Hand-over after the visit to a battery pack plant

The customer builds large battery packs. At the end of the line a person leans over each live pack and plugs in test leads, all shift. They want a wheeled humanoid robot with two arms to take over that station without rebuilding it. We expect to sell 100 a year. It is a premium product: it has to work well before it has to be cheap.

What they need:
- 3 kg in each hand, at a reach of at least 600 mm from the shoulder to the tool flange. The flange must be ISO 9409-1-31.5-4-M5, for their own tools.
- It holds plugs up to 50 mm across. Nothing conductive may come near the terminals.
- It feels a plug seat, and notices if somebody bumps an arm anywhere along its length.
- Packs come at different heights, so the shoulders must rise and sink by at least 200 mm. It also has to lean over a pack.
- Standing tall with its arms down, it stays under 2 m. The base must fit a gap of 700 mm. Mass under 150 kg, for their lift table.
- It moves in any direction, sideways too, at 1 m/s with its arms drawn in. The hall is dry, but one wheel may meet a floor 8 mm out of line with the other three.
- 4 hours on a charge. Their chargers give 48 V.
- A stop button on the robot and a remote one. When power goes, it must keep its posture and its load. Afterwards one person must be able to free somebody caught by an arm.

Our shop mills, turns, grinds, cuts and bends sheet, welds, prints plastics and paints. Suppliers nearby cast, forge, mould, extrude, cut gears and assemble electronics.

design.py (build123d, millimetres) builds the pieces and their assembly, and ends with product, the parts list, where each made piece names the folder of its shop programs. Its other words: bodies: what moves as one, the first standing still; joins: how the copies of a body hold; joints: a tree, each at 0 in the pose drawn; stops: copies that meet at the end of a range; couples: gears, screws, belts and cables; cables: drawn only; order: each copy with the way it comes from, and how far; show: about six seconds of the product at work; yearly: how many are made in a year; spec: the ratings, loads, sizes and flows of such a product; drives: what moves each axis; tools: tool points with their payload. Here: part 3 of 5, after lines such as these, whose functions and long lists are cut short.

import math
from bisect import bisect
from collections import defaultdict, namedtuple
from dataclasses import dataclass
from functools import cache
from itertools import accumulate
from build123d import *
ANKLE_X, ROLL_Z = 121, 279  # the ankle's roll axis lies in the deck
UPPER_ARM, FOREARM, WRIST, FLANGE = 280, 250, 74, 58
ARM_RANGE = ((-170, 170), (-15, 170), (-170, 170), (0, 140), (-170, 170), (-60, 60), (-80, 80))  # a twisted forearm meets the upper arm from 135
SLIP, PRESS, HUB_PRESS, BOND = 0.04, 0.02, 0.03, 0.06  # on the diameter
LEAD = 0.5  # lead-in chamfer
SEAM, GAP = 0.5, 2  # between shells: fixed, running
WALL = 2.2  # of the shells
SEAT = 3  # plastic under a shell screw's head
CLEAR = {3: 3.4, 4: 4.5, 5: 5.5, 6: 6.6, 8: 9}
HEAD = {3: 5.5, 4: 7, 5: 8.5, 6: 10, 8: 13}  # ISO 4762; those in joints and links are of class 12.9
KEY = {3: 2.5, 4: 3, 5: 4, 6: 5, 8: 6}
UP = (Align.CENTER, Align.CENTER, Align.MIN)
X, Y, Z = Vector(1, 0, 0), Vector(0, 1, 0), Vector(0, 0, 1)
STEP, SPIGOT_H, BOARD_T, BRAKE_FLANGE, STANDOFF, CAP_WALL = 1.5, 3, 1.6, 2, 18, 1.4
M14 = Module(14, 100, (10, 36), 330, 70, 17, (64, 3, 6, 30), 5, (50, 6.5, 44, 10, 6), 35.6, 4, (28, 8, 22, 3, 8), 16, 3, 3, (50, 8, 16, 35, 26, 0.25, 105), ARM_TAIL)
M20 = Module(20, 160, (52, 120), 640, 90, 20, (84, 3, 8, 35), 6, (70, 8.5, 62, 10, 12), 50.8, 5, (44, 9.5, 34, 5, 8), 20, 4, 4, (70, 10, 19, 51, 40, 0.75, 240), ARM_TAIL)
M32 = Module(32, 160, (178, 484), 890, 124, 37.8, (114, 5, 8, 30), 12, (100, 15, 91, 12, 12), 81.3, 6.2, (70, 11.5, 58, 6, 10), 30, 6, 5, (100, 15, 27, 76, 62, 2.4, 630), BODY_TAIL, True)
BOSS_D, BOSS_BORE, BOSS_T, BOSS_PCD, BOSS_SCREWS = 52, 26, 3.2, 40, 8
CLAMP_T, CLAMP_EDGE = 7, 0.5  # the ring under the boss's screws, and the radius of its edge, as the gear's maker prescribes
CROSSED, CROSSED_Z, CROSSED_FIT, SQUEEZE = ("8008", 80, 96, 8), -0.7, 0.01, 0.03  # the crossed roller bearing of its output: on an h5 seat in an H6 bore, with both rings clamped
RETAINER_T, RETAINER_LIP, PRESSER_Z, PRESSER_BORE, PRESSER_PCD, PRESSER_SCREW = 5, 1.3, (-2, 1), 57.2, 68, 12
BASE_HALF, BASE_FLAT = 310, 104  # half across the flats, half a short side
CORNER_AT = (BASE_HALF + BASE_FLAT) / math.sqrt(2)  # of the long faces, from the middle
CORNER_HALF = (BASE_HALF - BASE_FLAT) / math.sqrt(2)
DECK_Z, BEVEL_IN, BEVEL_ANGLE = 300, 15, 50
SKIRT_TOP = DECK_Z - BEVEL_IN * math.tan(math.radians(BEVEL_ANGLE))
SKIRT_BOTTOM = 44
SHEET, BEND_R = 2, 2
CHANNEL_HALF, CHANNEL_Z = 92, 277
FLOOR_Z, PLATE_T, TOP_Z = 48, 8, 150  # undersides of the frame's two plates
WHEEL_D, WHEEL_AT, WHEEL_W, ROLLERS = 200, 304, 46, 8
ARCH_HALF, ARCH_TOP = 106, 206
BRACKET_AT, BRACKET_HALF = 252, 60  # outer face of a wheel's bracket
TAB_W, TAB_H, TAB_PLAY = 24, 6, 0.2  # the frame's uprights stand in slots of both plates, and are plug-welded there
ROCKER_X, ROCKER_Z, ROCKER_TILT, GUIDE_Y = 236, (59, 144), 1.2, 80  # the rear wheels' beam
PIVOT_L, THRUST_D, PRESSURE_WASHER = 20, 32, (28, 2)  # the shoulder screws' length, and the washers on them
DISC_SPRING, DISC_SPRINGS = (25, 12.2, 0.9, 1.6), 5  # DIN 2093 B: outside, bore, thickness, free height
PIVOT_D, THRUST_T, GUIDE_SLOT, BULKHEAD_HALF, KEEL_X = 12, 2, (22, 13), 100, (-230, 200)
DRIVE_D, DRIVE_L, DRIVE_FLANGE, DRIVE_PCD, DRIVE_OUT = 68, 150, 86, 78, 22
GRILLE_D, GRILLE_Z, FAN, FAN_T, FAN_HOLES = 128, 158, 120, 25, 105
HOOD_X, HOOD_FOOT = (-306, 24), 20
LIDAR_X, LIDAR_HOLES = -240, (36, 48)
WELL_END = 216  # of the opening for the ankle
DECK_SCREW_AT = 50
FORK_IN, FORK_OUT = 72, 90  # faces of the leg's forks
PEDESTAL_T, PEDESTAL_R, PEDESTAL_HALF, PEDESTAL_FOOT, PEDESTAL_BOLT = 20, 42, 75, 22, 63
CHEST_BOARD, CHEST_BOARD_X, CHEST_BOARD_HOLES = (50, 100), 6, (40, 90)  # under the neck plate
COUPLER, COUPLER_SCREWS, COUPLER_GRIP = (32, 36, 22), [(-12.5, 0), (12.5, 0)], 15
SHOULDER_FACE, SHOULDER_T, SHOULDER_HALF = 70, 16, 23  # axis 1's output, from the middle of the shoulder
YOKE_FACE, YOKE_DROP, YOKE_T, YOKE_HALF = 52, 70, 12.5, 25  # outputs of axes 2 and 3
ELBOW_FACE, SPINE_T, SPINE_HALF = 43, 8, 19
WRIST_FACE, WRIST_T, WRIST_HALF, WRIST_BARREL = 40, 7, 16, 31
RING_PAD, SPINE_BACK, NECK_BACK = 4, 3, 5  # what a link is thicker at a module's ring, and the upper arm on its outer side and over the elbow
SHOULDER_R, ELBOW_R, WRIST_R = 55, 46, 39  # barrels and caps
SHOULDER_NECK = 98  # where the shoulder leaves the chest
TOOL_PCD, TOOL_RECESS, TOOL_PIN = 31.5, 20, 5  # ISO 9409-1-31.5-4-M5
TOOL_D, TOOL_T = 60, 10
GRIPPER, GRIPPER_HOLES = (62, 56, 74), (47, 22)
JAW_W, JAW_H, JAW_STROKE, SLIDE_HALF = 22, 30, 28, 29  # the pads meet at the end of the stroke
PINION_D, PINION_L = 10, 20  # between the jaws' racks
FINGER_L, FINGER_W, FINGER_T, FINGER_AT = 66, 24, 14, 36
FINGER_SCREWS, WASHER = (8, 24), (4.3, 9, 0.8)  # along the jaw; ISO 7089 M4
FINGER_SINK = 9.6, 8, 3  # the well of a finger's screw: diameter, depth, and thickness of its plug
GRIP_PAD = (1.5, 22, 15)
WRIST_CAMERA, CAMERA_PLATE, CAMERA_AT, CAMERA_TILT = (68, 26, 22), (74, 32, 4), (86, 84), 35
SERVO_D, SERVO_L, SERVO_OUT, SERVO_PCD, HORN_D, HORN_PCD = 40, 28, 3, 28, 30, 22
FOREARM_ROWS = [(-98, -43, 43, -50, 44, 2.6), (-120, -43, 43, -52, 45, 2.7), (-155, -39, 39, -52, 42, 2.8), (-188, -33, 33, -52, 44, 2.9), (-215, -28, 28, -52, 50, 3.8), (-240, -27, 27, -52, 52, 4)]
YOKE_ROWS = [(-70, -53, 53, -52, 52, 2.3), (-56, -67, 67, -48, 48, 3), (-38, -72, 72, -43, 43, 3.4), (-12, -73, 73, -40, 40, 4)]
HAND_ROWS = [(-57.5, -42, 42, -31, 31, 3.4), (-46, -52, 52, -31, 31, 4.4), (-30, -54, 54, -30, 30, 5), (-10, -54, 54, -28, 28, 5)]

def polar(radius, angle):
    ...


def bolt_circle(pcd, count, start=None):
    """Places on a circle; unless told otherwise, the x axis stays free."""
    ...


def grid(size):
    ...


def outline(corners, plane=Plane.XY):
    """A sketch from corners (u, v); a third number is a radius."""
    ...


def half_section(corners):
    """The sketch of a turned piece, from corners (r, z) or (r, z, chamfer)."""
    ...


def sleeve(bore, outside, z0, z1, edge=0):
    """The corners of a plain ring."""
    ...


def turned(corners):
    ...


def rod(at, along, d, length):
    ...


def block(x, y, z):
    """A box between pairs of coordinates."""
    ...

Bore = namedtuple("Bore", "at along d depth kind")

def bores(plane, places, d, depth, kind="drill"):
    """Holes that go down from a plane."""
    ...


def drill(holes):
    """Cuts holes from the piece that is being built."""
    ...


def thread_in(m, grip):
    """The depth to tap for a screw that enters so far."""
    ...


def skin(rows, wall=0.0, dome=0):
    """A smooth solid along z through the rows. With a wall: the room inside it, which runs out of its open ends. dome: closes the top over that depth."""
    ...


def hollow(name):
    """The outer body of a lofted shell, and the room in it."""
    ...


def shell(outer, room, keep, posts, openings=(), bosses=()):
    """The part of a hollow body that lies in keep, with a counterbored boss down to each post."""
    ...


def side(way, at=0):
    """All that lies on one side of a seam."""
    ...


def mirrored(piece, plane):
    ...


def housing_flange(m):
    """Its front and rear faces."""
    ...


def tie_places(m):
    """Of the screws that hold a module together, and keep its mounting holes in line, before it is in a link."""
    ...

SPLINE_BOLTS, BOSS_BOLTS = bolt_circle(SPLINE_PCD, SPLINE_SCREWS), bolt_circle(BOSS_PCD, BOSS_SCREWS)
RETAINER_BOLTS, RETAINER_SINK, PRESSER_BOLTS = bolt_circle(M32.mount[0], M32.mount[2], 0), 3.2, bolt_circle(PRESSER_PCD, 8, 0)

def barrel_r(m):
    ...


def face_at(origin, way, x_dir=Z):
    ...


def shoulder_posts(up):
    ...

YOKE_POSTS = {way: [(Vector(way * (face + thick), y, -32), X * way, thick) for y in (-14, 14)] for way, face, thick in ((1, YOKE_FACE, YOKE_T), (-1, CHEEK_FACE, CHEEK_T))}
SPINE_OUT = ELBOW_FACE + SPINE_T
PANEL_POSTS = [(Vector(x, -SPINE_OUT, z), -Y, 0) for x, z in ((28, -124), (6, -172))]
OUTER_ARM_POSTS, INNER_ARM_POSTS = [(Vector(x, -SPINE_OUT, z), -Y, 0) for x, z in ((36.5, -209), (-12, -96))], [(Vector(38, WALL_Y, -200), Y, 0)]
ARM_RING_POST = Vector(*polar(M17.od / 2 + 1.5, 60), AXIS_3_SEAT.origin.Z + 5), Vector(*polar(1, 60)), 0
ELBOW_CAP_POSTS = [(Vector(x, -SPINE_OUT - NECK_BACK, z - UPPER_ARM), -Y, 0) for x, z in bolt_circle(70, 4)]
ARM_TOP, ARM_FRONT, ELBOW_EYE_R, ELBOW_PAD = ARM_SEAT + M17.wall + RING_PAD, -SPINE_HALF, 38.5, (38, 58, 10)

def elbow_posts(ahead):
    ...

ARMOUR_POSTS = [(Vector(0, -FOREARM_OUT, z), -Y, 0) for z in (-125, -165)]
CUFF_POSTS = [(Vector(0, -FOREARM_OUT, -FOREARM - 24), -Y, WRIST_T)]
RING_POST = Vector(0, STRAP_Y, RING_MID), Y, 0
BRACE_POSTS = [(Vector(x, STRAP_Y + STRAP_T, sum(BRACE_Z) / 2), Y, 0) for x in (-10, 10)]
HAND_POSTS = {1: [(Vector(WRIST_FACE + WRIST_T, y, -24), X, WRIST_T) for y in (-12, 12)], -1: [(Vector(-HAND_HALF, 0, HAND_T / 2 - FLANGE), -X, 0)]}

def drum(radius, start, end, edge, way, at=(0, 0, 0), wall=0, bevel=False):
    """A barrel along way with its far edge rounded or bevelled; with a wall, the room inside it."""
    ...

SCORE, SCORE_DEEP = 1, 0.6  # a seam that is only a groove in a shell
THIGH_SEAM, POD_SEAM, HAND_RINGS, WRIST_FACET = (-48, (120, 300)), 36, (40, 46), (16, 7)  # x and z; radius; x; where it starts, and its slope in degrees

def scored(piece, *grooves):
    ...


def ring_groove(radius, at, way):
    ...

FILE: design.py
SHOULDER_GROOVE = -44, 52.9, 0.7  # a ring round its front edge: place, radius, depth
SHOULDER_TIE = Vector(-5, -46, 0)  # where the two shells are screwed together


def make_shoulder_shell(upper):
    up = Z if upper else -Z
    bodies = []
    for wall in (0, WALL):
        with BuildPart() as body:
            with BuildSketch(Plane.XY):
                with Locations((-1, 0)):
                    RectangleRounded(2 * YOKE_FACE - 2 - 2 * wall, 2 * (SHOULDER_R - wall), 16 - wall)
                split(bisect_by=Plane.XZ)
                if not wall:
                    with Locations(SHOULDER_GROOVE[:2], (SHOULDER_GROOVE[0], -SHOULDER_GROOVE[1])):
                        Circle(SHOULDER_GROOVE[2], mode=Mode.SUBTRACT)
            revolve(axis=Axis.X)
            add(rod((-0.5, 0, 0), Y, SHOULDER_NECK - 2 * wall, SHOULDER_FACE - 1 + wall) & block((-60, 60), (0, 100), (wall - 38, 38 - wall)))
            if not wall:
                add(rod((-0.5, SHOULDER_FACE - 1, 0), -Y, SHOULDER_NECK, WALL))
        bodies.append(body.part)
    with BuildPart() as half:
        add(shell(*bodies, side(up), shoulder_posts(up), [rod((-60, 0, 0), X, M20.body_d + 2, 120), rod((30, 0, 0), X, M20.out[0] + 4, 40)], [rod(SHOULDER_TIE - Z * 60, Z, 9, 120)]))
        add([rod(SHOULDER_TIE, up, CLEAR[3], 4), rod(SHOULDER_TIE + up * SEAT, up, 6.2, 60)] if upper else rod(SHOULDER_TIE, up, 2.4, 10), mode=Mode.SUBTRACT)
    return half.part


def fork_shell(name, rear, radius, reach, edge, inner, posts, opening, bevel=False):
    """One arm of a U, with a round pod at its top. The joint's barrel lies in the opening."""
    way = X if rear else -X
    outer, room = (loft.fuse(drum(radius, inner - 4, reach, edge, way, wall=wall, bevel=bevel)) for loft, wall in zip(hollow(name), (0, WALL)))
    posts = posts[1 if rear else -1]
    if len(posts) > 1:
        return shell(outer, room, side(way), posts, opening)
    at = posts[0][0]  # a single boss has a saddle on the bracket's round end, which keeps it from turning
    saddle = block((-100, at.X + 5), (-13, 13), (at.Z - 10, at.Z + 4)).cut(rod((0, 0, at.Z - 10), Z, -2 * at.X, 14))
    return shell(outer, room, side(way), posts, opening, [saddle])


def u_slot(half, depth, radius):
    with BuildPart() as slot:
        extrude(outline([(-half, 100), (-half, -depth, radius), (half, -depth, radius), (half, 100)], Plane.XZ), amount=100, both=True)
    return slot.part


def make_yoke_shell(rear):
    """A seam parts the pod from the arm below it, and another rings its face."""
    way, radius, reach = X if rear else -X, SHOULDER_R - 1, 77
    seam = rod((0, 0, 0), way, 2 * (radius + 0.3 + SCORE), reach).cut(rod((0, 0, 0), way, 2 * (radius + 0.3), reach)).cut(skin(YOKE_ROWS, SCORE_DEEP))
    return scored(fork_shell("yoke", rear, radius, reach, 17, YOKE_FACE + 2, YOKE_POSTS, [u_slot(YOKE_FACE + 2, SHOULDER_R + GAP, 19)]), seam, ring_groove(POD_SEAM, reach, way))


def make_hand_shell(rear):
    way, ring = X if rear else -X, turned(sleeve(2 * (WRIST_R - SCORE_DEEP), 2 * (WRIST_R + SCORE_DEEP), -SCORE / 2, SCORE / 2))
    rings = [ring.moved(Plane(way * at, x_dir=-Z, z_dir=way).location) & side(Z, HAND_ROWS[-1][0] + 1) for at in HAND_RINGS]
    return scored(fork_shell("hand", rear, WRIST_R, 57, 7, WRIST_BARREL + GAP, HAND_POSTS, [u_slot(WRIST_BARREL + GAP, barrel_r(M14) + GAP, 2)], bevel=True), *rings)

PANEL = [(-20, -104, 10), (70, -104), (70, -125), (48, -172, 80), (24, -217, 24), (-11, -217, 18), (-12, -145, 80)]  # the deltoid panel, seen from the side


@cache
def upper_arm_body():
    """Scooped in front, where the forearm folds."""
    way = Vector(-math.sin(math.radians(ARM_RANGE[3][1])), 0, -math.cos(math.radians(ARM_RANGE[3][1])))
    scoops = [rod((0, 0, -UPPER_ARM), way, 2 * (ELBOW_R + wall), 220) & block((-200, 200), (-40.5 - wall, 200), (-400, 0)) for wall in (0, WALL)]
    return [body.cut(scoop) for body, scoop in zip(hollow("upper arm"), scoops)]


def scoop_room(grow):
    """The scoop belongs to the inner shell, since it lies behind the link."""
    return block((-100, 37 + grow), (0.2 - ELBOW_FACE - grow, 0), (-300, grow - 173))


def panel_room(grow):
    with BuildPart() as room:
        with BuildSketch(Plane.XZ.offset(8 + SEAM / 2)):
            add(outline(PANEL))
            if grow:
                offset(amount=grow)
        extrude(amount=100)
        add(block((-100, 26 - grow), (-46 + grow, 0), (-300, 0)), mode=Mode.SUBTRACT)
    return room.part


@cache
def make_upper_arm_shell(which, left):
    """which: the deltoid "panel", the "outer" shell round it, or the "inner" shell."""
    if not left:
        return mirrored(make_upper_arm_shell(which, True), Plane.YZ)
    elbow = rod((0, -100, -UPPER_ARM), Y, 2 * ELBOW_R + GAP, 200)
    if which == "panel":
        return shell(*upper_arm_body(), panel_room(0), PANEL_POSTS)
    if which == "outer":
        return shell(*upper_arm_body(), side(-Y, 8), OUTER_ARM_POSTS, [elbow, panel_room(SEAM), scoop_room(SEAM)])
    return shell(*upper_arm_body(), side(Y, -8) + scoop_room(0), [*INNER_ARM_POSTS, ARM_RING_POST], [elbow, block((-60, -16), (-50, -20), (-260, -228))])  # notched, to pass the bent elbow


def make_elbow_cap():
    centre, low, top, flat = Vector(0, 0, -UPPER_ARM), ELBOW_FACE - 0.5, 70, 32
    outer, room = (turned([(0, low - w), (ELBOW_R - 1 - w, low - w), (ELBOW_R - 1 - w, top - 17 - w / 3), (flat - w / 2, top - w), (0, top - w)]).moved(Plane(centre, z_dir=-Y).location) for w in (0, WALL))
    way = block((-31, 31), (-SPINE_OUT - NECK_BACK - SEAM, 0), (centre.Z, centre.Z + 60)).cut(rod(centre, -Y, 2 * ELBOW_EYE_R + 3, top))  # for the link
    return shell(outer, room, side(-Y), ELBOW_CAP_POSTS, [way])


@cache
def make_elbow_shell(front):
    if not front:
        return mirrored(make_elbow_shell(True), Plane.YZ)
    outer, room = (neck.fuse(drum(ELBOW_R, 2 - ELBOW_FACE, 62, 9, Y, wall=wall)) for neck, wall in zip(hollow("elbow"), (0, WALL)))
    return shell(outer, room, side(-X), elbow_posts(-X))


ARMOUR = [(-8, -99), (8, -99), (29, -122, 24), (19, -194, 6), (-19, -194, 6), (-29, -122, 24)]  # the outer panel, seen from the side
LEAF = [(-26, -200, 3), (-31, -160, 60), (-40, -109, 4), (-5, -121, 40), (28, -109, 4), (28, -166, 30)]  # the other two, seen from behind
PROUD = 2  # of the forearm's panels


def leaf_posts(way):
    return [(way * 33 + Vector(0, y, z), way, 0) for y, z in ((-23, -154), (-31, -122))]


def make_forearm_shell(outer_side):
    """One side of the forearm and one arm of the wrist's fork, with its round cap, which slopes off toward the elbow."""
    way, centre, inner = -Y if outer_side else Y, Vector(0, 0, -FOREARM), WRIST_BARREL + GAP
    reach, facet = 57, way * math.cos(math.radians(WRIST_FACET[1])) + Z * math.sin(math.radians(WRIST_FACET[1]))
    slope = (centre + way * reach + Z * WRIST_FACET[0]).dot(facet)
    outer, room = (loft.fuse(drum(WRIST_R, inner - 4, reach, 7, way, centre, wall, bevel=True).cut(side(facet, slope - wall))) for loft, wall in zip(hollow("forearm"), (0, WALL)))
    keep, fork = side(way, 14 if outer_side else -14), block((-60, 60), (-inner, inner), (-400, -FOREARM + barrel_r(M14) + 4))
    if not outer_side:
        return shell(outer, room, keep, [RING_POST, *BRACE_POSTS], [fork])
    leaves = leaf_posts(X) + leaf_posts(-X)
    pockets = [rod(at, way, 9.8, 30) for at, way, _ in leaves + ARMOUR_POSTS] + [rod(at, -way, 2.4, 8) for at, way, _ in leaves]
    return shell(outer, room, keep, CUFF_POSTS, [fork, *pockets], [rod(at - way * 7, way, 12.6, 30) for at, way, _ in leaves])


@cache
def make_forearm_panel(which):
    """It lies on the shells. which: "outer", "rear" or "front"."""
    if which == "front":
        return mirrored(make_forearm_panel("rear"), Plane.YZ)
    with BuildPart() as keep:
        extrude(outline(ARMOUR, Plane.XZ) if which == "outer" else outline(LEAF, Plane.YZ), amount=80, dir=-Y if which == "outer" else X)
    return shell(skin(FOREARM_ROWS, -PROUD), skin(FOREARM_ROWS, -0.4), keep.part, ARMOUR_POSTS if which == "outer" else leaf_posts(X))


# ================================================================ base
WHEEL_ANGLES = {"rear right": 45, "front right": 135, "front left": 225, "rear left": 315}
FRAME_TOP = TOP_Z + PLATE_T
# Bought boxes on the frame: places, size, the screw in each of two lugs
UNITS = {"Battery": ([(-140, 0)], (250, 172, 110), 6), "Control computer": ([(0, -195)], (150, 110, 55), 4), "Vision computer": ([(0, 195)], (150, 110, 55), 4),
         "Contactor": ([(165, 125), (75, 114)], (50, 46, 60), 4), "Safety relay": ([(150, -125)], (100, 24, 90), 4), "Converter": ([(250, 0)], (60, 110, 34), 4),
         "Brake resistor": ([(-145, -140)], (60, 30, 22), 4), "Tilt sensor": ([(135, -170)], (40, 30, 16), 4), "Fuse block": ([(225, 92)], (46, 30, 36), 4), "Charge guard": ([(225, -92)], (46, 30, 22), 4)}
LUG, LUG_T = 9, 3
POWER_BOARD, POWER_AT, POWER_HOLES, POWER_SPACER = (110, 72), (-134, 159), (84, 42), 8
POWER_PLUGS = {"minus": (-24, -29), "plus": (-5, -29), "left wheels": (14, -28), "right wheels": (30, -28), "leg": (49, -8), "trunk": (49, 8), "release": (47, 31), "vision computer": (30, 31),
               "converter": (16, 31), "safety relay": (-5, 31), "control computer": (-29, 30), "braking resistor": (-48, -6), "bus watch": (-49, 9)}
CHEST_PLUGS = {"waist": (1, 0), "left arm": (-6, 22), "right arm": (-6, -22), "neck": (-12, 0), "stop button": (20, 0)}
HOOD_SCREWS = [(x, y * (CHANNEL_HALF + 8 + HOOD_FOOT / 2 + 1)) for x in (-225, 0) for y in (-1, 1)]
SKIRT_SCREWS, SKIRT_END_SCREW = (-80, 80), 128


def octagon(half, corner, inset=0):
    flat = corner * math.sqrt(2) - half - inset * math.tan(math.radians(22.5))
    half -= inset
    return [(half, -flat), (half, flat), (flat, half), (-flat, half), (-half, flat), (-half, -flat), (-flat, -half), (flat, -half)]


def wheel_plane(angle, distance):
    way = Vector(*polar(1, angle))
    return face_at(way * distance + Z * WHEEL_D / 2, way)


FRONT_WHEELS, REAR_WHEELS = ([angle for name, angle in WHEEL_ANGLES.items() if end in name] for end in ("front", "rear"))
BULKHEAD_X = ROCKER_X - 2 * PLATE_T - THRUST_T  # its front face
# The frame's uprights: a plane with x up, from the axles' height; the ends along its y; its tabs
BRACKET = (-BRACKET_HALF, BRACKET_HALF), (-36, 36)
BULKHEAD = (-BULKHEAD_HALF, BULKHEAD_HALF), (-GUIDE_Y / 2, GUIDE_Y / 2)
KEEL = KEEL_X, (-200, -90, 20, 185)
BULKHEAD_PLANE, KEEL_PLANE = wheel_plane(0, BULKHEAD_X), wheel_plane(90, -PLATE_T / 2)


def tab_slots():
    with BuildSketch() as slots:
        for plane, (_, tabs) in ((BULKHEAD_PLANE, BULKHEAD), (KEEL_PLANE, KEEL), *((wheel_plane(angle, BRACKET_AT - PLATE_T), BRACKET) for angle in FRONT_WHEELS)):
            with Locations([tuple(plane.from_local_coords((0, y, PLATE_T / 2)))[:2] for y in tabs]):
                Rectangle(PLATE_T + TAB_PLAY, TAB_W + TAB_PLAY, math.degrees(math.atan2(plane.z_dir.Y, plane.z_dir.X)))
    return slots.sketch


def floor_sketch():
    with BuildSketch() as plate:
        Polygon(*octagon(BASE_HALF, CORNER_AT, SHEET), align=None)
        fillet(vertices(), 6)
        for angle in WHEEL_ANGLES.values():
            with PolarLocations(BRACKET_AT + (16 if angle in FRONT_WHEELS else -16), 1, angle):
                Rectangle(90, 2 * ARCH_HALF, align=(Align.MIN, Align.CENTER), mode=Mode.SUBTRACT)
        add(tab_slots(), mode=Mode.SUBTRACT)
    return plate.sketch


def skirt_screws(turn):
    """Two in a short side and one at the far end of the long face that follows it, into the floor plate's edge."""
    flat, corner = (face_at(Vector(*polar(d, turn + a), FLOOR_Z + PLATE_T / 2), Vector(*polar(1, turn + a))) for d, a in ((BASE_HALF, 0), (CORNER_AT, 45)))
    return [Plane(p.from_local_coords((0, -t, 0)), x_dir=Z, z_dir=p.z_dir) for p, t in ((flat, SKIRT_SCREWS[0]), (flat, SKIRT_SCREWS[1]), (corner, SKIRT_END_SCREW))]


def floor_holes():
    return [Bore(p.offset(-SHEET).origin, -p.z_dir, 4, thread_in(4, 6), "blind tap") for turn in range(0, 360, 90) for p in skirt_screws(turn)]


def make_floor_plate():
    with BuildPart() as plate:
        extrude(floor_sketch().moved(Location((0, 0, FLOOR_Z))), amount=PLATE_T)
        drill(floor_holes())
    return plate.part


def top_sketch():
    with BuildSketch() as plate:
        Polygon(*octagon(BASE_HALF - 26, BRACKET_AT + 6), align=None)
        fillet(vertices(), 6)
        with Locations((ANKLE_X, 0)):
            RectangleRounded(80, 110, 12, mode=Mode.SUBTRACT)  # the wheels' cables come up here
        with GridLocations(0, 2 * (BASE_HALF - 24), 1, 2):
            Rectangle(FAN + 8, 12, mode=Mode.SUBTRACT)
        add(tab_slots(), mode=Mode.SUBTRACT)
    return plate.sketch


def unit_lugs(name):
    """The battery has both in front, and slides out that way."""
    _, size, _ = UNITS[name]
    if name == "Battery":
        return [(-size[0] / 2 - LUG, way * size[1] / 4) for way in (-1, 1)]
    return [(0, way * (size[1] / 2 + LUG)) if size[1] > size[0] else (way * (size[0] / 2 + LUG), 0) for way in (-1, 1)]


def top_holes():
    top = Plane.XY.offset(FRAME_TOP)
    holes = bores(top, [(ANKLE_X + x, y) for x, y in grid((2 * FORK_IN + PEDESTAL_T, 2 * PEDESTAL_BOLT))], 8, PLATE_T, "tap") + bores(top, HOOD_SCREWS, 4, PLATE_T, "tap")
    holes += bores(top, [(POWER_AT[0] + x, POWER_AT[1] + y) for x, y in grid(POWER_HOLES)], 3, PLATE_T, "tap")
    for name, (places, _, screw) in UNITS.items():
        holes += bores(top, [(x + u, y + v) for x, y in places for u, v in unit_lugs(name)], screw, PLATE_T, "tap")
    return holes


def make_top_plate():
    with BuildPart() as plate:
        extrude(top_sketch().moved(Location((0, 0, TOP_Z))), amount=PLATE_T)
        drill(top_holes())
    return plate.part


def upright_sketch(ends, tabs, windows=(), d=0):
    low, high = FLOOR_Z + PLATE_T - WHEEL_D / 2, TOP_Z - WHEEL_D / 2
    with BuildSketch() as plate:
        with Locations(((low + high) / 2, sum(ends) / 2)):
            Rectangle(high - low, ends[1] - ends[0])
        with Locations([((low + high) / 2, y) for y in tabs]):
            Rectangle(high - low + 2 * TAB_H, TAB_W)
        if windows:
            with Locations([(0, y) for y in windows]):
                Circle(d / 2, mode=Mode.SUBTRACT)
    return plate.sketch


def wheel_bracket_sketch():
    return upright_sketch(*BRACKET, [0], DRIVE_D + 0.6)


def keel_sketch():
    return upright_sketch(*KEEL, (-145, -35, 75, 140), 44)


def make_keel():
    with BuildPart() as plate:
        extrude(keel_sketch(), amount=PLATE_T)
    return plate.part


PIVOTS = [(0, y) for y in (0, -GUIDE_Y, GUIDE_Y)]


def bulkhead_holes():
    return bores(Plane.XY.offset(PLATE_T), PIVOTS, 10, PLATE_T, "tap")


def make_bulkhead():
    """It carries the rocker, and the top plate behind the ankle."""
    with BuildPart() as plate:
        extrude(upright_sketch(*BULKHEAD), amount=PLATE_T)
        drill(bulkhead_holes())
    return plate.part


def wheel_bracket_holes():
    return bores(Plane.XY.offset(PLATE_T), bolt_circle(DRIVE_PCD, 4), 4, PLATE_T, "tap")


def make_wheel_bracket():
    with BuildPart() as plate:
        extrude(wheel_bracket_sketch(), amount=PLATE_T)
        drill(wheel_bracket_holes())
    return plate.part


# ---------------------------------------------------------------- bent sheet
# A flap's bend starts at a point of its parent and runs out along heading. Its sketch starts where the bend ends, with y outward.
# The sheet lies under the sketches; a positive angle folds down.
Flap = namedtuple("Flap", "at heading angle span sketch flaps", defaults=((),))


THIN, THICK = (SHEET, BEND_R), (PLATE_T, PLATE_T)  # thickness, inside radius


def setback(angle, gauge=THIN):
    """From a corner of the outer faces to where its bend begins."""
    return sum(gauge) * math.tan(math.radians(angle / 2))


def fold(parent, flap, gauge=THIN):
    """Where a flap's bend starts, the bend's axis, and where its sketch lies."""
    start = parent * Location(flap.at, flap.heading - 90)
    centre = Pos(0, 0, -sum(gauge) if flap.angle > 0 else gauge[1])
    return start, Axis.X.located(start * centre), start * centre * Rot(-flap.angle, 0, 0) * centre.inverse()


def bent(place, sketch, flaps, gauge=THIN):
    solids = [Solid.extrude(face.moved(place), Plane(place).z_dir * -gauge[0]) for face in sketch.faces()]
    for flap in flaps:
        start, axis, end = fold(place, flap, gauge)
        cut = Face(Wire.make_polygon([(flap.span[0], 0, 0), (flap.span[1], 0, 0), (flap.span[1], 0, -gauge[0]), (flap.span[0], 0, -gauge[0])])).moved(start)
        solids += [Solid.revolve(cut, abs(flap.angle), axis.reverse() if flap.angle > 0 else axis), *bent(end, flap.sketch, flap.flaps, gauge)]
    return solids


def sheet_piece(sheet):
    with BuildPart() as piece:
        add(bent(*sheet))
    return piece.part


def strip(x0, x1, length, holes=(), d=0, flare=0):
    with BuildSketch() as flap:
        Polygon((x0, 0), (x1, 0), (x1 + flare, length), (x0 - flare, length), align=None)
        if holes:
            with Locations(holes):
                Circle(d / 2, mode=Mode.SUBTRACT)
    return flap.sketch


def rocker_sheet():
    """Both rear wheels' brackets and the beam between them. The lower end of a slot stops the wheel that rises."""
    back, corner, (low, high) = setback(45, THICK), BRACKET_AT * math.sqrt(2) - ROCKER_X, (z - WHEEL_D / 2 for z in ROCKER_Z)
    axle = (ROCKER_X - corner) / math.sqrt(2) - back
    with BuildSketch() as beam:
        Polygon((back - corner, low), (corner - back, low), (corner - back, high), (back - corner, high), align=None)
        with Locations((0, (GUIDE_SLOT[0] - PIVOT_D) / 2 - GUIDE_Y * math.sin(math.radians(ROCKER_TILT)))), GridLocations(2 * GUIDE_Y, 0, 2, 1):
            SlotOverall(*GUIDE_SLOT, rotation=90, mode=Mode.SUBTRACT)
    flaps = []
    for way in (1, -1):
        span = sorted((-way * low, -way * high))
        flaps.append(Flap((way * (corner - back), 0), 90 - 90 * way, 45, span, strip(*span, axle + DRIVE_FLANGE / 2 + 2, [(0, axle)], DRIVE_D + 0.6)))
    return Plane((ROCKER_X, 0, WHEEL_D / 2), x_dir=Y, z_dir=X).location, beam.sketch, flaps, THICK


def rocker_holes():
    holes = bores(wheel_plane(0, ROCKER_X), PIVOTS[:1], PIVOT_D + 2 - PRESS, PLATE_T, "ream")
    return holes + [hole for angle in REAR_WHEELS for hole in bores(wheel_plane(angle, BRACKET_AT), bolt_circle(DRIVE_PCD, 4), 4, PLATE_T, "tap")]


def make_rocker():
    """It lets all four wheels bear on a floor that is uneven by 9 mm."""
    with BuildPart() as rocker:
        add(bent(*rocker_sheet()))
        drill(rocker_holes())
    return rocker.part


SPRING_SEAT = PLATE_T + 2 * THRUST_T + PRESSURE_WASHER[1]
SPRING_H = (PIVOT_L - SPRING_SEAT) / DISC_SPRINGS  # as fitted


def make_pivot_screw():
    return with_socket([(0, -16), (5, -16, 1), (5, 0), (PIVOT_D / 2 - 0.02, 0), (PIVOT_D / 2 - 0.02, PIVOT_L), (9, PIVOT_L), (9, PIVOT_L + 8, 0.8), (0, PIVOT_L + 8)], PIVOT_L + 8, 6, 5)


def make_disc_spring():
    """Drawn as fitted, 0.4 under its free height: 710 N. The scatter of plate and screw changes that by a sixth."""
    outside, bore, thick, _ = DISC_SPRING
    flat, cone = 0.6, SPRING_H - thick
    return turned([(outside / 2 - flat, 0), (outside / 2, 0), (outside / 2, thick), (bore / 2 + flat, SPRING_H), (bore / 2, SPRING_H), (bore / 2, cone)])


def make_washer(bore, outside, thick):
    return turned(sleeve(bore, outside, 0, thick))


def make_pivot_bush():
    return turned(sleeve(PIVOT_D, PIVOT_D + 2, 0, PLATE_T))


BEVEL_L = BEVEL_IN / math.cos(math.radians(BEVEL_ANGLE))
BEVEL_SCREW = 11  # from the bevel's lower edge
# Round parts in the deck: place and thread
DECK_PARTS = {"Power button": ((254, -108), 19), "Stop receiver": ((218, -150), 12), "Loom socket": ((230, 58), 12)}
RADIO_AT, RADIO, CHARGE_AT, CHARGE = (238, 106), (48, 30, 29), (265, 48), (36, 40, 5)
RADIO_SCREWS, CHARGE_SCREWS, CHARGE_BODY = [(-13, 0), (13, 0)], [(-13, -15), (13, 15)], (24, 35)
# The main switch and the brakes' release in the rear
SWITCH_Z, SWITCH_D, SWITCH_BODY, SWITCH_STUD, SWITCH_SCREWS = 232, 22, (56, 50), (12, 8, 16), [(-20, 0), (20, 0)]  # its studs: from the middle, thread, length
RELEASE_AT = (-62, 180)  # clear of the main switch's key


def deck_sheet():
    back, wall = setback(BEVEL_ANGLE), CHANNEL_HALF + setback(90)
    inset, length = BEVEL_IN + back, BEVEL_L - back
    corners = octagon(BASE_HALF, CORNER_AT, inset)
    with BuildSketch() as top:
        Polygon(*corners, align=None)
        Polygon((-BASE_HALF, -wall), (HOOD_X[1] + 3, -wall), (HOOD_X[1] + 3, -CHANNEL_HALF), (WELL_END, -CHANNEL_HALF), (WELL_END, CHANNEL_HALF),
                (HOOD_X[1] + 3, CHANNEL_HALF), (HOOD_X[1] + 3, wall), (-BASE_HALF, wall), align=None, mode=Mode.SUBTRACT)
        for at, d in DECK_PARTS.values():
            with Locations(at):
                Circle(d / 2 + 0.15, mode=Mode.SUBTRACT)
        for at, d, places in ((RADIO_AT, 10, RADIO_SCREWS), (CHARGE_AT, CHARGE_BODY[0] + 0.3, CHARGE_SCREWS)):
            with Locations(at):
                Circle(d / 2, mode=Mode.SUBTRACT)
                with Locations(places):
                    Circle(CLEAR[3] / 2, mode=Mode.SUBTRACT)
    flaps, flare = [], length * math.cos(math.radians(BEVEL_ANGLE)) * math.tan(math.radians(22.5))
    for k in (0, 1, 2, 3, 5, 6, 7):
        a, b = Vector(corners[k]), Vector(corners[(k + 1) % 8])
        half = (b - a).length / 2 - 0.3
        screws = [(t, length - BEVEL_SCREW) for t in (-DECK_SCREW_AT, DECK_SCREW_AT) if k % 2]
        flaps.append(Flap(tuple((a + b) / 2)[:2], 45 * k, BEVEL_ANGLE, (-half, half), strip(-half, half, length, screws, CLEAR[4], flare)))
    middle, half = (HOOD_X[1] - BASE_HALF + inset + 4) / 2, (HOOD_X[1] + BASE_HALF - inset - 4) / 2
    flaps += [Flap((middle, y * wall), -90 * y, 90, (-half, half), strip(-half, half, DECK_Z - CHANNEL_Z - setback(90) - SEAM)) for y in (-1, 1)]
    return Location((0, 0, DECK_Z)), top.sketch, flaps


def make_deck():
    return sheet_piece(deck_sheet())


SKIRT_KNEE = SKIRT_TOP - SHEET / math.cos(math.radians(BEVEL_ANGLE))  # its lip lies under the deck's bevel
LIP_SCREW = BEVEL_SCREW + SHEET * math.tan(math.radians(BEVEL_ANGLE)) - setback(90 - BEVEL_ANGLE)


def skirt_sheet(kind):
    """A short side, drawn at +x, and the long face with the wheel's arch that follows it."""
    back, screw_z, lip = setback(45), FLOOR_Z + PLATE_T / 2, 90 - BEVEL_ANGLE
    top, middle, end = SKIRT_KNEE - setback(lip), CORNER_HALF - back, 2 * CORNER_HALF - back - 1
    with BuildSketch() as flat:
        Polygon((0.6 - BASE_FLAT, SKIRT_BOTTOM), (BASE_FLAT - back, SKIRT_BOTTOM), (BASE_FLAT - back, top), (BASE_FLAT - back - 3, top), (BASE_FLAT - back - 3, top + 2.6 * (kind != "front") - 0.5 * (kind == "front")),
                (0.6 - BASE_FLAT, top + 2.6 * (kind != "front") - 0.5 * (kind == "front")), align=None)
        with Locations([(t, screw_z) for t in SKIRT_SCREWS] + [(t, GRILLE_Z - FAN_HOLES / 2) for t in (-FAN_HOLES / 2, FAN_HOLES / 2) if kind == "side"]):
            Circle(CLEAR[4] / 2, mode=Mode.SUBTRACT)
        if kind == "side":
            for radius in range(13, GRILLE_D // 2, 7):
                web = math.degrees(3.5 / radius)
                for k in range(4):
                    SlotArc(CenterArc((0, GRILLE_Z), radius, 90 * k + web, 90 - 2 * web), 4, mode=Mode.SUBTRACT)
        if kind == "rear":
            with Locations((0, SWITCH_Z)):
                Circle(SWITCH_D / 2 + 0.15, mode=Mode.SUBTRACT)
                with Locations(SWITCH_SCREWS):
                    Circle(CLEAR[4] / 2, mode=Mode.SUBTRACT)
            with Locations(RELEASE_AT):
                Circle(PANEL_PARTS["Release switch"][0] / 2 + 0.15, mode=Mode.SUBTRACT)
    with BuildSketch() as face:  # x runs down from the floor
        add(outline([(-SKIRT_BOTTOM, 0), (-SKIRT_BOTTOM, middle - ARCH_HALF), (-ARCH_TOP, middle - ARCH_HALF, 3), (-ARCH_TOP, middle + ARCH_HALF, 3), (-SKIRT_BOTTOM, middle + ARCH_HALF), (-SKIRT_BOTTOM, end), (-top, end), (-top, 0)]))
        with Locations((-screw_z, middle + SKIRT_END_SCREW)):
            Circle(CLEAR[4] / 2, mode=Mode.SUBTRACT)
    half = CORNER_HALF - 16
    tab = Flap((-top, middle), 180, lip, (-half, half), strip(-half, half, LIP_SCREW + 8, [(t, LIP_SCREW) for t in (-DECK_SCREW_AT, DECK_SCREW_AT)], 5.4))
    return Plane.YZ.offset(BASE_HALF).location, flat.sketch, [Flap((BASE_FLAT - back, 0), 0, 45, (-top, -SKIRT_BOTTOM), face.sketch, (tab,))]


def make_skirt(kind):
    return sheet_piece(skirt_sheet(kind))


def hood_sheet():
    """The channel's floor, which stands over the battery. With the front skirt off, the battery slides out from under it, whatever the leg's pose."""
    middle, half, wide = sum(HOOD_X) / 2, (HOOD_X[1] - HOOD_X[0]) / 2, CHANNEL_HALF + 6 - setback(90)
    with BuildSketch() as top:
        with Locations((middle, 0)):
            Rectangle(2 * half, 2 * wide)
        with Locations([(LIDAR_X + x, y) for x, y in grid(LIDAR_HOLES)]):
            Circle(CLEAR[3] / 2, mode=Mode.SUBTRACT)
        with Locations((LIDAR_X + 60, 0)):
            SlotOverall(36, 12, mode=Mode.SUBTRACT)  # the lidar's cable
        with Locations((HOOD_X[1], 0)):
            RectangleRounded(28, 22, 4, mode=Mode.SUBTRACT)  # the leg's harness
    flaps, tall = [], CHANNEL_Z - FRAME_TOP - 2 * setback(90)
    for y in (-1, 1):
        span = sorted(y * (x - middle) for x in (HOOD_X[0] + 66, HOOD_X[1]))
        screws = [(y * (x - middle), abs(v) - wide - setback(90) - BEND_R) for x, v in HOOD_SCREWS if v * y > 0]
        foot = Flap((0, tall), 90, -90, span, strip(*span, HOOD_FOOT, screws, CLEAR[4]))
        flaps.append(Flap((middle, y * wide), 90 * y, 90, span, strip(*span, tall), (foot,)))
    return Location((0, 0, CHANNEL_Z)), top.sketch, flaps


def make_battery_hood():
    return sheet_piece(hood_sheet())


# ---------------------------------------------------------------- wheels
WHEEL_PCD, WHEEL_HUB, WHEEL_COVER_PCD = 36, 104, 84
WHEEL_MID = WHEEL_AT - BRACKET_AT  # these pieces are drawn from the bracket's outer face


def make_drive_case():
    with BuildPart() as case:
        revolve(half_section([(0, -DRIVE_L), (DRIVE_D / 2 - 3, -DRIVE_L, 2), (DRIVE_D / 2 - 3, -56), (DRIVE_D / 2, -56, 1), (DRIVE_D / 2, 0), (DRIVE_FLANGE / 2, 0), (DRIVE_FLANGE / 2, 6, LEAD),
                              (30, 6), (30, 16, 1), (25.2, 16), (25.2, 8), (0, 8)]), axis=Axis.Z)
        drill(bores(Plane.XY.offset(6), bolt_circle(DRIVE_PCD, 4), CLEAR[4], 6))
    return case.part


DRIVE_THREADS = bores(Plane.XY.offset(DRIVE_OUT), bolt_circle(WHEEL_PCD, 4), 5, 11, "tap")


def make_drive_output():
    with BuildPart() as output:
        revolve(half_section([(0, 8.2), (25, 8.2), (25, DRIVE_OUT, LEAD), (10 - SLIP / 2, DRIVE_OUT), (10 - SLIP / 2, DRIVE_OUT + 4, LEAD), (0, DRIVE_OUT + 4)]), axis=Axis.Z)
        drill(DRIVE_THREADS)
    return output.part


HUB_THREADS = bores(Plane.XY.offset(WHEEL_MID + 17), bolt_circle(WHEEL_COVER_PCD, 2), 3, 8, "tap")


def make_wheel_hub():
    with BuildPart() as hub:
        revolve(half_section([(10, DRIVE_OUT, LEAD), (32, DRIVE_OUT), (36, WHEEL_MID - 17), (WHEEL_HUB / 2, WHEEL_MID - 17), (WHEEL_HUB / 2, WHEEL_MID + 17), (28, WHEEL_MID + 17), (28, DRIVE_OUT + 11), (10, DRIVE_OUT + 11)]), axis=Axis.Z)
        drill(HUB_THREADS + bores(Plane.XY.offset(DRIVE_OUT + 11), bolt_circle(WHEEL_PCD, 4), CLEAR[5], 11))
    return hub.part


def roller(radius, half, ribs, cup):
    """A ribbed barrel about z whose outline lies on the wheel's circle."""
    def tread(s):
        return math.sqrt((WHEEL_D / 2) ** 2 - s * s) - WHEEL_D / 2 + radius

    pitch, corners = 2 * half / ribs, []
    for k in range(ribs):
        a, b = pitch * k - half + 0.9 * bool(k), pitch * (k + 1) - half - 0.9 * (k < ribs - 1)
        corners += [(tread(a) - 1.4, a)] * bool(k) + [(tread(a), a), (tread(b), b)] + [(tread(b) - 1.4, b)] * (k < ribs - 1)
    ends = [(cup, half), (cup, half - 10), (0, half - 10), (0, 10 - half), (cup, 10 - half), (cup, -half)] if cup else [(0, half), (0, -half)]
    return turned(corners + ends)


def make_wheel_rollers():
    """Large and small rollers in turn, the small ones nested in the large; drawn fixed on their pins."""
    large, small = roller(WHEEL_W / 2, 22, 6, 19), roller(15.5, 13, 4, 0)
    with BuildPart() as rim:
        with Locations((0, 0, WHEEL_MID)):
            Cylinder(WHEEL_HUB / 2 + 4, 8)
            Cylinder(WHEEL_HUB / 2, 8, mode=Mode.SUBTRACT)
            Torus(WHEEL_D / 2 - 18, 3)
            for shape, radius, start in ((large, WHEEL_W / 2, 0), (small, 15.5, 180 / ROLLERS)):
                with PolarLocations(WHEEL_D / 2 - radius, ROLLERS, start):
                    add(shape, rotation=(90, 0, 0))
    return rim.part


def make_wheel_cover():
    with BuildPart() as cover:
        revolve(half_section([(0, 0), (WHEEL_HUB / 2, 0), (WHEEL_HUB / 2, 4, 2), (0, 4)]), axis=Axis.Z)
        drill(bores(Plane.XY.offset(4), bolt_circle(WHEEL_COVER_PCD, 2), 3, 4, "countersink"))
    return cover.part


# ---------------------------------------------------------------- bought electrics
def make_unit(name):
    _, size, screw = UNITS[name]
    with BuildPart() as unit:
        Box(*size, align=UP)
        fillet(edges().filter_by(Axis.Z), 3)
        if "computer" in name:
            with Locations((0, 0, size[2])):
                with GridLocations(9, 0, 14, 1):
                    Box(5, size[1], 24, mode=Mode.SUBTRACT)  # between its fins
        with Locations(unit_lugs(name)):
            Box(2 * LUG + 1, 2 * LUG + 1, LUG_T, align=UP)
            Cylinder(CLEAR[screw] / 2, LUG_T, align=UP, mode=Mode.SUBTRACT)
    return unit.part


def make_coupler():
    """Both halves, mated along y. Its contacts are crimped, and go into their housings after the leads are threaded."""
    with BuildPart() as coupler:
        Box(*COUPLER, align=UP)
        fillet(edges().filter_by(Axis.Z), 2)
        with Locations([(1.2 * x, y, COUPLER_GRIP) for x, y in COUPLER_SCREWS]):
            Box(12, 8, COUPLER[2], align=UP, mode=Mode.SUBTRACT)
        drill(bores(Plane.XY.offset(COUPLER_GRIP), COUPLER_SCREWS, CLEAR[3], COUPLER_GRIP))
    return coupler.part


def plain_board(size, holes):
    with BuildPart() as board:
        with BuildSketch():
            Rectangle(*size)
            with Locations(grid(holes)):
                Circle(1.6, mode=Mode.SUBTRACT)
        extrude(amount=BOARD_T)
    return board.part


def make_power_board():
    return plain_board(POWER_BOARD, POWER_HOLES)


def make_chest_board():
    return plain_board(CHEST_BOARD, CHEST_BOARD_HOLES)


def make_spacer():
    return turned(sleeve(3.2, 6, 0, POWER_SPACER))


FAN_THREADS = [Bore(Vector(x, y, 0), Z, 4, FAN_T, "tap") for x, y in grid((FAN_HOLES, FAN_HOLES))]


def make_fan():
    with BuildPart() as fan:
        with BuildSketch():
            RectangleRounded(FAN, FAN, 6)
            Circle(FAN / 2 - 2, mode=Mode.SUBTRACT)
            Circle(21)
        extrude(amount=FAN_T)
        with Locations((0, 0, FAN_T - 1.5)):
            Box(FAN - 2, 4, 3)
            Box(4, FAN - 2, 3)
        with Locations((0, 0, 11)):
            with PolarLocations(37, 7):
                Box(36, 20, 1.5, rotation=(40, 0, 0))
        drill(FAN_THREADS)
    return fan.part


LIDAR_THREADS = [Bore(Vector(x, y, 0), Z, 3, 6, "tap") for x, y in grid(LIDAR_HOLES)]


def make_lidar_body():
    with BuildPart() as body:
        with BuildSketch():
            RectangleRounded(62, 62, 16)
        extrude(amount=30)
        with Locations((0, 0, 8)):
            with PolarLocations(34, 24):
                Box(13, 3.5, 22, align=UP, mode=Mode.SUBTRACT)
        with Locations((0, 0, 30)):
            Cylinder(25, 4, align=UP)
        add(rod((30, 0, 12), X, 12, 10))
        drill(LIDAR_THREADS)
    return body.part


def make_lidar_dome():
    with BuildPart() as dome:
        revolve(outline([(0, 34), (21, 34), (21, 58, 19), (0, 58)], Plane.XZ), axis=Axis.Z)
    return dome.part


RADIO_THREADS, CHARGE_THREADS = ([Bore(Vector(x, y, 0), Z, 3, 4, "tap") for x, y in places] for places in (RADIO_SCREWS, CHARGE_SCREWS))
ANTENNA_THREAD = Bore(Vector(8, 6, RADIO[2]), -Z, 6, 7, "tap")
SWITCH_THREADS = bores(Plane.XY, SWITCH_SCREWS, 4, 8, "tap")


def make_radio():
    with BuildPart() as box:
        Box(*RADIO, align=UP)
        fillet(edges().filter_by(Axis.Z), 3)
        drill([*RADIO_THREADS, ANTENNA_THREAD])
        with Locations([(x, -RADIO[1] / 2, 14) for x in (-8, 8)]):
            Box(10, 12, 10, mode=Mode.SUBTRACT)  # its network sockets
    return box.part


def make_charge_socket():
    """A flange on the deck with a sprung lid, drawn shut; its contacts lie in the barrel below."""
    d, deep = CHARGE_BODY
    with BuildPart() as socket:
        Box(*CHARGE, align=UP)
        fillet(edges().filter_by(Axis.Z), 2)
        with BuildSketch(Plane.XY.offset(CHARGE[2])):
            RectangleRounded(d + 4, d + 4, 5)
        extrude(amount=2)
        add([rod((-8, d / 2 + 3, CHARGE[2] + 1), X, 4, 16), rod((0, 0, 0), -Z, d, deep)])
        drill(CHARGE_THREADS)
    return socket.part


def make_main_switch():
    """It is screwed to the panel from behind, and its key's neck stands through. Both battery cables end in lugs on its studs."""
    (d, deep), (apart, thread, length) = SWITCH_BODY, SWITCH_STUD
    with BuildPart() as switch:
        revolve(half_section([(0, -deep), (d / 2, -deep, 2), (d / 2, 0), (SWITCH_D / 2, 0), (SWITCH_D / 2, SHEET + 2.5, LEAD), (0, SHEET + 2.5)]), axis=Axis.Z)
        add([rod((way * apart, 0, -deep), -Z, thread, length) for way in (-1, 1)])
        drill(SWITCH_THREADS)
    return switch.part


def make_antenna():
    with BuildPart() as antenna:
        add([rod(ANTENNA_THREAD.at, Z, 10, 5), rod(ANTENNA_THREAD.at, -Z, 6, 5)])
        add(rod(ANTENNA_THREAD.at + Z * 2.5, Vector(-0.45, 0.1, 1), 7, 62))
    return antenna.part


PANEL_PARTS = {"Power button": (19, 24, 3, 14), "Stop receiver": (12, 38, 13, 14), "Loom socket": (12, 18, 14, 14), "Release switch": (16, 72, 26, 25)}  # thread, head, its height, depth


def make_panel_part(name):
    d, head, high, deep = PANEL_PARTS[name]
    with BuildPart() as part:
        revolve(outline([(0, -deep), (d / 2, -deep), (d / 2, 0), (head / 2, 0), (head / 2, high, high * (0.8 if "receiver" in name else 0.2)), (0, high)], Plane.XZ), axis=Axis.Z)
        if name == "Release switch":
            add(rod((0, 0, high / 2), -Y, 22, head / 2 + 75))  # the hand grip, drawn home in its reel
    return part.part


def make_panel_nut(d):
    with BuildPart() as nut:
        with BuildSketch():
            RegularPolygon(d / 2 + 2, 6, major_radius=False)
            Circle(d / 2, mode=Mode.SUBTRACT)
        extrude(amount=-3)
    return nut.part


def make_stop_body():
    with BuildPart() as body:
        revolve(half_section([(0, -28), (7.5, -28), (7.5, -9.5), (8, -9.5), (8, 0), (10, 0), (10, 3, 1), (0, 3)]), axis=Axis.Z)
    return body.part


def make_stop_head():
    with BuildPart() as head:
        revolve(outline([(0, 3), (8, 3), (8, 6), (15, 6, 1.5), (15, 15, 5), (0, 15)], Plane.XZ), axis=Axis.Z)
    return head.part


SERVO_THREADS = [Bore(Vector(x, y, 0), Z, 3, 7, "tap") for x, y in bolt_circle(SERVO_PCD, 3, 60)]
HORN_THREADS = bores(Plane.XY.offset(SERVO_L + SERVO_OUT), bolt_circle(HORN_PCD, 3, 30), 3, 7, "tap")


def make_servo_case():
    with BuildPart() as case:
        revolve(half_section([(0, 0), (SERVO_D / 2, 0, 1), (SERVO_D / 2, SERVO_L, 1), (HORN_D / 2 + 0.1, SERVO_L), (HORN_D / 2 + 0.1, SERVO_L - 6), (0, SERVO_L - 6)]), axis=Axis.Z)
        drill(SERVO_THREADS)
    return case.part


def make_servo_horn():
    with BuildPart() as horn:
        revolve(half_section(sleeve(0, HORN_D, SERVO_L - 5.9, SERVO_L + SERVO_OUT)), axis=Axis.Z)
        drill(HORN_THREADS)
    return horn.part


def camera_threads(spacing):
    return [Bore(Vector(x, 0, 0), Z, 3, 5, "tap") for x in (-spacing / 2, spacing / 2)]


def make_camera(size, spacing):
    """It looks along z."""
    with BuildPart() as camera:
        with BuildSketch():
            RectangleRounded(size[0], size[1], 9)
        extrude(amount=size[2])
        with Locations((0, 0, size[2])):
            with GridLocations(size[0] / 3.4, 0, 3, 1):
                Cylinder(5, 2, mode=Mode.SUBTRACT)
        drill(camera_threads(spacing))
    return camera.part

# ================================================================ hands, drawn from the tool flange outward along z
def tool_plate_section():
    return [(5, -3, LEAD), (TOOL_RECESS / 2 - SLIP / 2, -3, LEAD), (TOOL_RECESS / 2 - SLIP / 2, 0), (TOOL_D / 2, 0, 1), (TOOL_D / 2, TOOL_T, 1), (5, TOOL_T, LEAD)]


def tool_plate_holes():
    top = Plane.XY.offset(TOOL_T)
    return (bores(top, bolt_circle(TOOL_PCD, 4), 9, 5.2, "sink") + bores(top, bolt_circle(TOOL_PCD, 4), CLEAR[5], TOOL_T) + bores(top, grid(GRIPPER_HOLES), CLEAR[3], TOOL_T)
            + bores(top, [(0, -TOOL_PCD / 2)], TOOL_PIN - PRESS, TOOL_T, "ream"))


def make_gripper_plate():
    with BuildPart() as plate:
        revolve(half_section(tool_plate_section()), axis=Axis.Z)
        drill(tool_plate_holes())
    return plate.part


GRIPPER_END = TOOL_T + GRIPPER[2]
CAMERA_FOOT, GRIPPER_SEAMS = [(-8, 40), (8, 40)], (TOOL_T + 8, GRIPPER_END - 16)  # those of its end covers
GRIPPER_THREADS = [Bore(Vector(x, y, TOOL_T), Z, 3, 8, "tap") for x, y in grid(GRIPPER_HOLES)] + [Bore(Vector(x, GRIPPER[1] / 2, z), -Y, 3, 7, "tap") for x, z in CAMERA_FOOT]
JAW_FOOT, FINGER_TIP, PAD_AT = GRIPPER_END + 0.1, GRIPPER_END + FINGER_L, JAW_STROKE + GRIP_PAD[0]
JAW_THREADS = [Bore(Vector(FINGER_AT, 0, JAW_FOOT + z), -X, 4, 7, "tap") for z in FINGER_SCREWS]


def make_gripper_case():
    with BuildPart() as case:
        with Locations((0, 0, TOOL_T)):
            Box(*GRIPPER, align=UP)
        chamfer(edges().filter_by(Axis.Z), 5)
        with BuildSketch(*(Plane.XY.offset(z) for z in GRIPPER_SEAMS)):
            Rectangle(GRIPPER[0] - 2 * SCORE_DEEP, GRIPPER[1] - 2 * SCORE_DEEP)
            chamfer(vertices(), 5)
            core = faces()
            Rectangle(2 * GRIPPER[0], 2 * GRIPPER[1])
            add(core, mode=Mode.SUBTRACT)
        extrude(amount=SCORE, mode=Mode.SUBTRACT)
        add(rod((-GRIPPER[0] / 2, 0, GRIPPER_SEAMS[0] + 8), -X, 10, 6))  # its blanked cable gland
        add([block((-half, half), (-JAW_W / 2 - 0.05, JAW_W / 2 + 0.05), (GRIPPER_END - deep, GRIPPER_END)) for half, deep in ((SLIDE_HALF, 12.05), (GRIPPER[0], 6.5))], mode=Mode.SUBTRACT)
        add(rod((0, 0, GRIPPER_END - 6.6 - PINION_L), Z, PINION_D + 0.1, PINION_L), mode=Mode.SUBTRACT)
        drill(GRIPPER_THREADS)
    return case.part


def make_gripper_pinion():
    return turned(sleeve(0, PINION_D, GRIPPER_END - 6.55 - PINION_L, GRIPPER_END - 6.55))


def make_gripper_jaw():
    """Drawn open. Rack and guide lie beside the pinion, and pass the other jaw's."""
    lane = PINION_D / 2 + 0.05, JAW_W / 2
    with BuildPart() as jaw:
        add(block((JAW_STROKE + 0.5 - SLIDE_HALF, SLIDE_HALF), lane, (GRIPPER_END - 12, GRIPPER_END - 6.45)))
        add(block((0, FINGER_AT), lane, (GRIPPER_END - 6.45, JAW_FOOT)))
        add(block((JAW_STROKE + 0.5, FINGER_AT), (-JAW_W / 2, JAW_W / 2), (JAW_FOOT, JAW_FOOT + JAW_H)))
        drill(JAW_THREADS)
    return jaw.part


def finger_holes():
    return [Bore(h.at + X * FINGER_T, -X, *size) for h in JAW_THREADS for size in ((*FINGER_SINK[:2], "sink"), (CLEAR[4], FINGER_T, "drill"))]


def make_finger():
    """Screwed to the outside of its jaw; its tip is set in, so that the pads meet."""
    outside = FINGER_AT + FINGER_T
    with BuildPart() as finger:
        extrude(outline([(FINGER_AT, JAW_FOOT), (outside, JAW_FOOT, 3), (outside, FINGER_TIP - 26), (PAD_AT + 7, FINGER_TIP), (PAD_AT, FINGER_TIP), (PAD_AT, FINGER_TIP - 16), (FINGER_AT, FINGER_TIP - 28, 5)], Plane.XZ),
                amount=FINGER_W / 2, both=True)
        drill(finger_holes())
    return finger.part


def make_finger_plug():
    """It insulates the head of a finger's screw."""
    return turned(sleeve(0, FINGER_SINK[0] - BOND, 0, FINGER_SINK[2], 0.3))


def make_grip_pad():
    with BuildPart() as pad:
        with Locations((PAD_AT, 0, FINGER_TIP - 8)):
            Box(*GRIP_PAD, align=(Align.MAX, Align.CENTER, Align.CENTER))
    return pad.part


WRIST_CAMERA_PLANE = Plane((0, *CAMERA_AT), x_dir=X, z_dir=(0, -math.sin(math.radians(CAMERA_TILT)), math.cos(math.radians(CAMERA_TILT))))
WRIST_CAMERA_HOLES = 22


def make_camera_bracket():
    low, back = GRIPPER[1] / 2, WRIST_CAMERA_PLANE.offset(-CAMERA_PLATE[2])
    a, b = (p.from_local_coords((0, 2 - CAMERA_PLATE[1] / 2, 0)) for p in (back, WRIST_CAMERA_PLANE))
    with BuildPart() as bracket:
        with BuildSketch(back):
            RectangleRounded(*CAMERA_PLATE[:2], 2)
        extrude(amount=CAMERA_PLATE[2])
        extrude(outline([(low, 32), (low + 5, 32), (low + 5, 45), (a.Y, a.Z), (b.Y, b.Z), (low + 5, 53), (low, 54)], Plane.YZ), amount=13, both=True)
        drill(bores(WRIST_CAMERA_PLANE, [(h.at.X, 0) for h in camera_threads(WRIST_CAMERA_HOLES)], CLEAR[3], CAMERA_PLATE[2]) + [Bore(Vector(x, low, z), Y, CLEAR[3], 5, "drill") for x, z in CAMERA_FOOT])
    return bracket.part


# ================================================================ standard parts
def with_socket(corners, top, key, deep):
    with BuildPart() as screw:
        revolve(half_section(corners), axis=Axis.Z)
        with BuildSketch(Plane.XY.offset(top)):
            RegularPolygon(key / 2, 6, major_radius=False)
        extrude(amount=-deep, mode=Mode.SUBTRACT)
    return screw.part


def make_cap_screw(m, length):
    return with_socket([(0, -length), (m / 2, -length, 0.12 * m), (m / 2, 0), (HEAD[m] / 2, 0), (HEAD[m] / 2, m, 0.1 * m), (0, m)], m, KEY[m], 0.55 * m)


def make_button_screw(m, length):
    return with_socket([(0, -length), (m / 2, -length, 0.12 * m), (m / 2, 0), (0.95 * m, 0), (0.95 * m, 0.1 * m), (0.75 * m, 0.38 * m), (0.42 * m, 0.55 * m), (0, 0.55 * m)], 0.55 * m, 0.625 * m, 0.33 * m)


def make_countersunk_screw(m, length):
    return with_socket([(0, -length), (m / 2, -length, 0.1 * m), (m / 2, -0.62 * m), (1.12 * m, 0), (0, 0)], 0, 2, 1.3)


def make_tapping_screw(length):
    with BuildPart() as screw:
        revolve(half_section([(0, -length), (0.3, -length), (1.45, 2.3 - length), (1.45, 0), (2.75, 0), (2.75, 2.4, 0.9), (0, 2.4)]), axis=Axis.Z)
        with Locations((0, 0, 2.4)):
            Box(3, 0.7, 2.6, mode=Mode.SUBTRACT)
            Box(0.7, 3, 2.6, mode=Mode.SUBTRACT)
    return screw.part


def make_dowel(d, length):
    return turned(sleeve(0, d, 0, length, 0.1 * d))


def make_clinch_nut():
    return turned([(2, -0.9), (2.7, -0.9), (2.7, 0), (3.95, 0), (3.95, 2), (2, 2)])


# ================================================================ where everything stands, and how it goes together
COPIES, BODIES = defaultdict(list), defaultdict(list)
JOINS, JOINTS, COUPLES, DRIVES, STOPS, TOOLS, ORDER = [], [], [], [], [], [], []
Link = namedtuple("Link", "body place")
OVER = Rot(180, 0, 0)


def xyz(vector):
    return [round(v, 5) for v in vector]


def spot(link, at):
    return xyz((link.place * Pos(at)).position)


def heading(link, way):
    return xyz((link.place * Pos(way)).position - link.place.position)


def on(link, place):
    """The same body, with another origin."""
    return Link(link.body, link.place * (place.location if isinstance(place, Plane) else place))


def put(piece, link):
    COPIES[piece].append(link.place)
    name = f"{piece}-{len(COPIES[piece])}"
    BODIES[link.body].append(name)
    return name


def join(a, b, how):
    JOINS.append([a, b, how])


def step(names, link=None, way=None, travel=150):
    """One step of the order: what is put, and the way that it comes from, in the link's coordinates."""
    names = [names] if isinstance(names, str) else names
    if isinstance(way, list):
        return {"put": names, "path": [heading(link, move) for move in way]}
    return {"put": names, "from": heading(link, way), "travel": travel} if link else {"put": names}


def group(name, steps, link, way, travel=150):
    """Built aside, then put as one."""
    return [{"group": name, "steps": steps}, step("@" + name, link, way, travel)]


def screws(link, plane, places, m, length, kind="Screw"):
    """Their heads bear on the plane. Those in metal are set with medium threadlocker."""
    return step([put(f"{kind} M{m}x{length}" if m else kind, on(on(link, plane), Pos(*p))) for p in places], link, plane.z_dir, length + 8)


def shell_steps(piece, link, posts, way, shell_link=None, travel=160):
    """A shell, and a screw at each of its posts."""
    steps = [step(put(piece, shell_link or link), link, way, travel)]
    return steps + [screws(link, Plane(at + out * SEAT, z_dir=out), [(0, 0)], 3, 8) for at, out, _ in posts]


def hinge(name, parent, child, at, axis, limits=None, pose=0):
    """at and axis are in the child's coordinates; limits and pose count from the straight robot."""
    JOINTS.append({"name": name, "type": "hinge", "on": parent.body, "moves": child.body, "at": spot(child, at), "axis": heading(child, axis)})
    if limits:
        JOINTS[-1]["range"] = [v - pose for v in limits]


def bearing(kind, outer, inner):
    return [put(f"Bearing {kind[0]} outer ring", outer), put(f"Bearing {kind[0]} inner ring", inner)]


Drive = namedtuple("Drive", "m case out steps seat_screws cover face")
DOWN = Plane((0, 0, 0), x_dir=X, z_dir=-Z)


def cup_gear(name, case, out, reducer, core, housing):
    """The leg's gear is built into its case from the motor's end, and the motor comes on from behind."""
    gear_case, flange = put("Gear case 32", case), put("Output flange 32", out)
    rings = bearing(CROSSED, *(on(link, Pos(0, 0, CROSSED_Z)) for link in (case, out)))
    output = [step(flange), step(put("Bearing cap 32", case), case, -Z, 30), step(rings, case, -Z, 20), step(put("Bearing presser 32", out), case, -Z, 20),
              screws(out, Plane.XY.offset(PRESSER_Z[0] + PRESSER_SCREW), PRESSER_BOLTS, 3, PRESSER_SCREW)]
    return [step(gear_case), *group(name + " output", output, case, Z, 30), screws(case, Plane.XY.offset(-RETAINER_SINK), RETAINER_BOLTS, 3, 8),
            step(reducer[1], case, -Z, 60), step(put("Flexspline clamp 32", out), case, -Z, 60), screws(out, DOWN.offset(BOSS_T + CLAMP_T), BOSS_BOLTS, 8, 20), step(reducer[0], case, -Z, 40),
            *group(name + " core", [*core, step(reducer[2], case, Z, 20)], case, -Z, 50), screws(case, DOWN.offset(M32.ring + STEP), SPLINE_BOLTS, 5, 25),
            *group(name + " housing", housing, case, -Z, 80), screws(case, DOWN.offset(-housing_flange(M32)[1]), tie_places(M32), 4, 16)]


def idler(name, piece, kind, face, case, out, fixing):
    """A cover with the fork's far bearing on its stub; the outer ring floats in the fork."""
    stub, place = put(piece, case), Pos(0, 0, face - kind[3])
    rings = bearing(kind, on(out, place), on(case, place))
    join(rings[1], stub, "press")
    return [*group(name + " idler", [step(stub), step(rings, case, -Z, 20)], case, -Z, 60), screws(case, *fixing)]
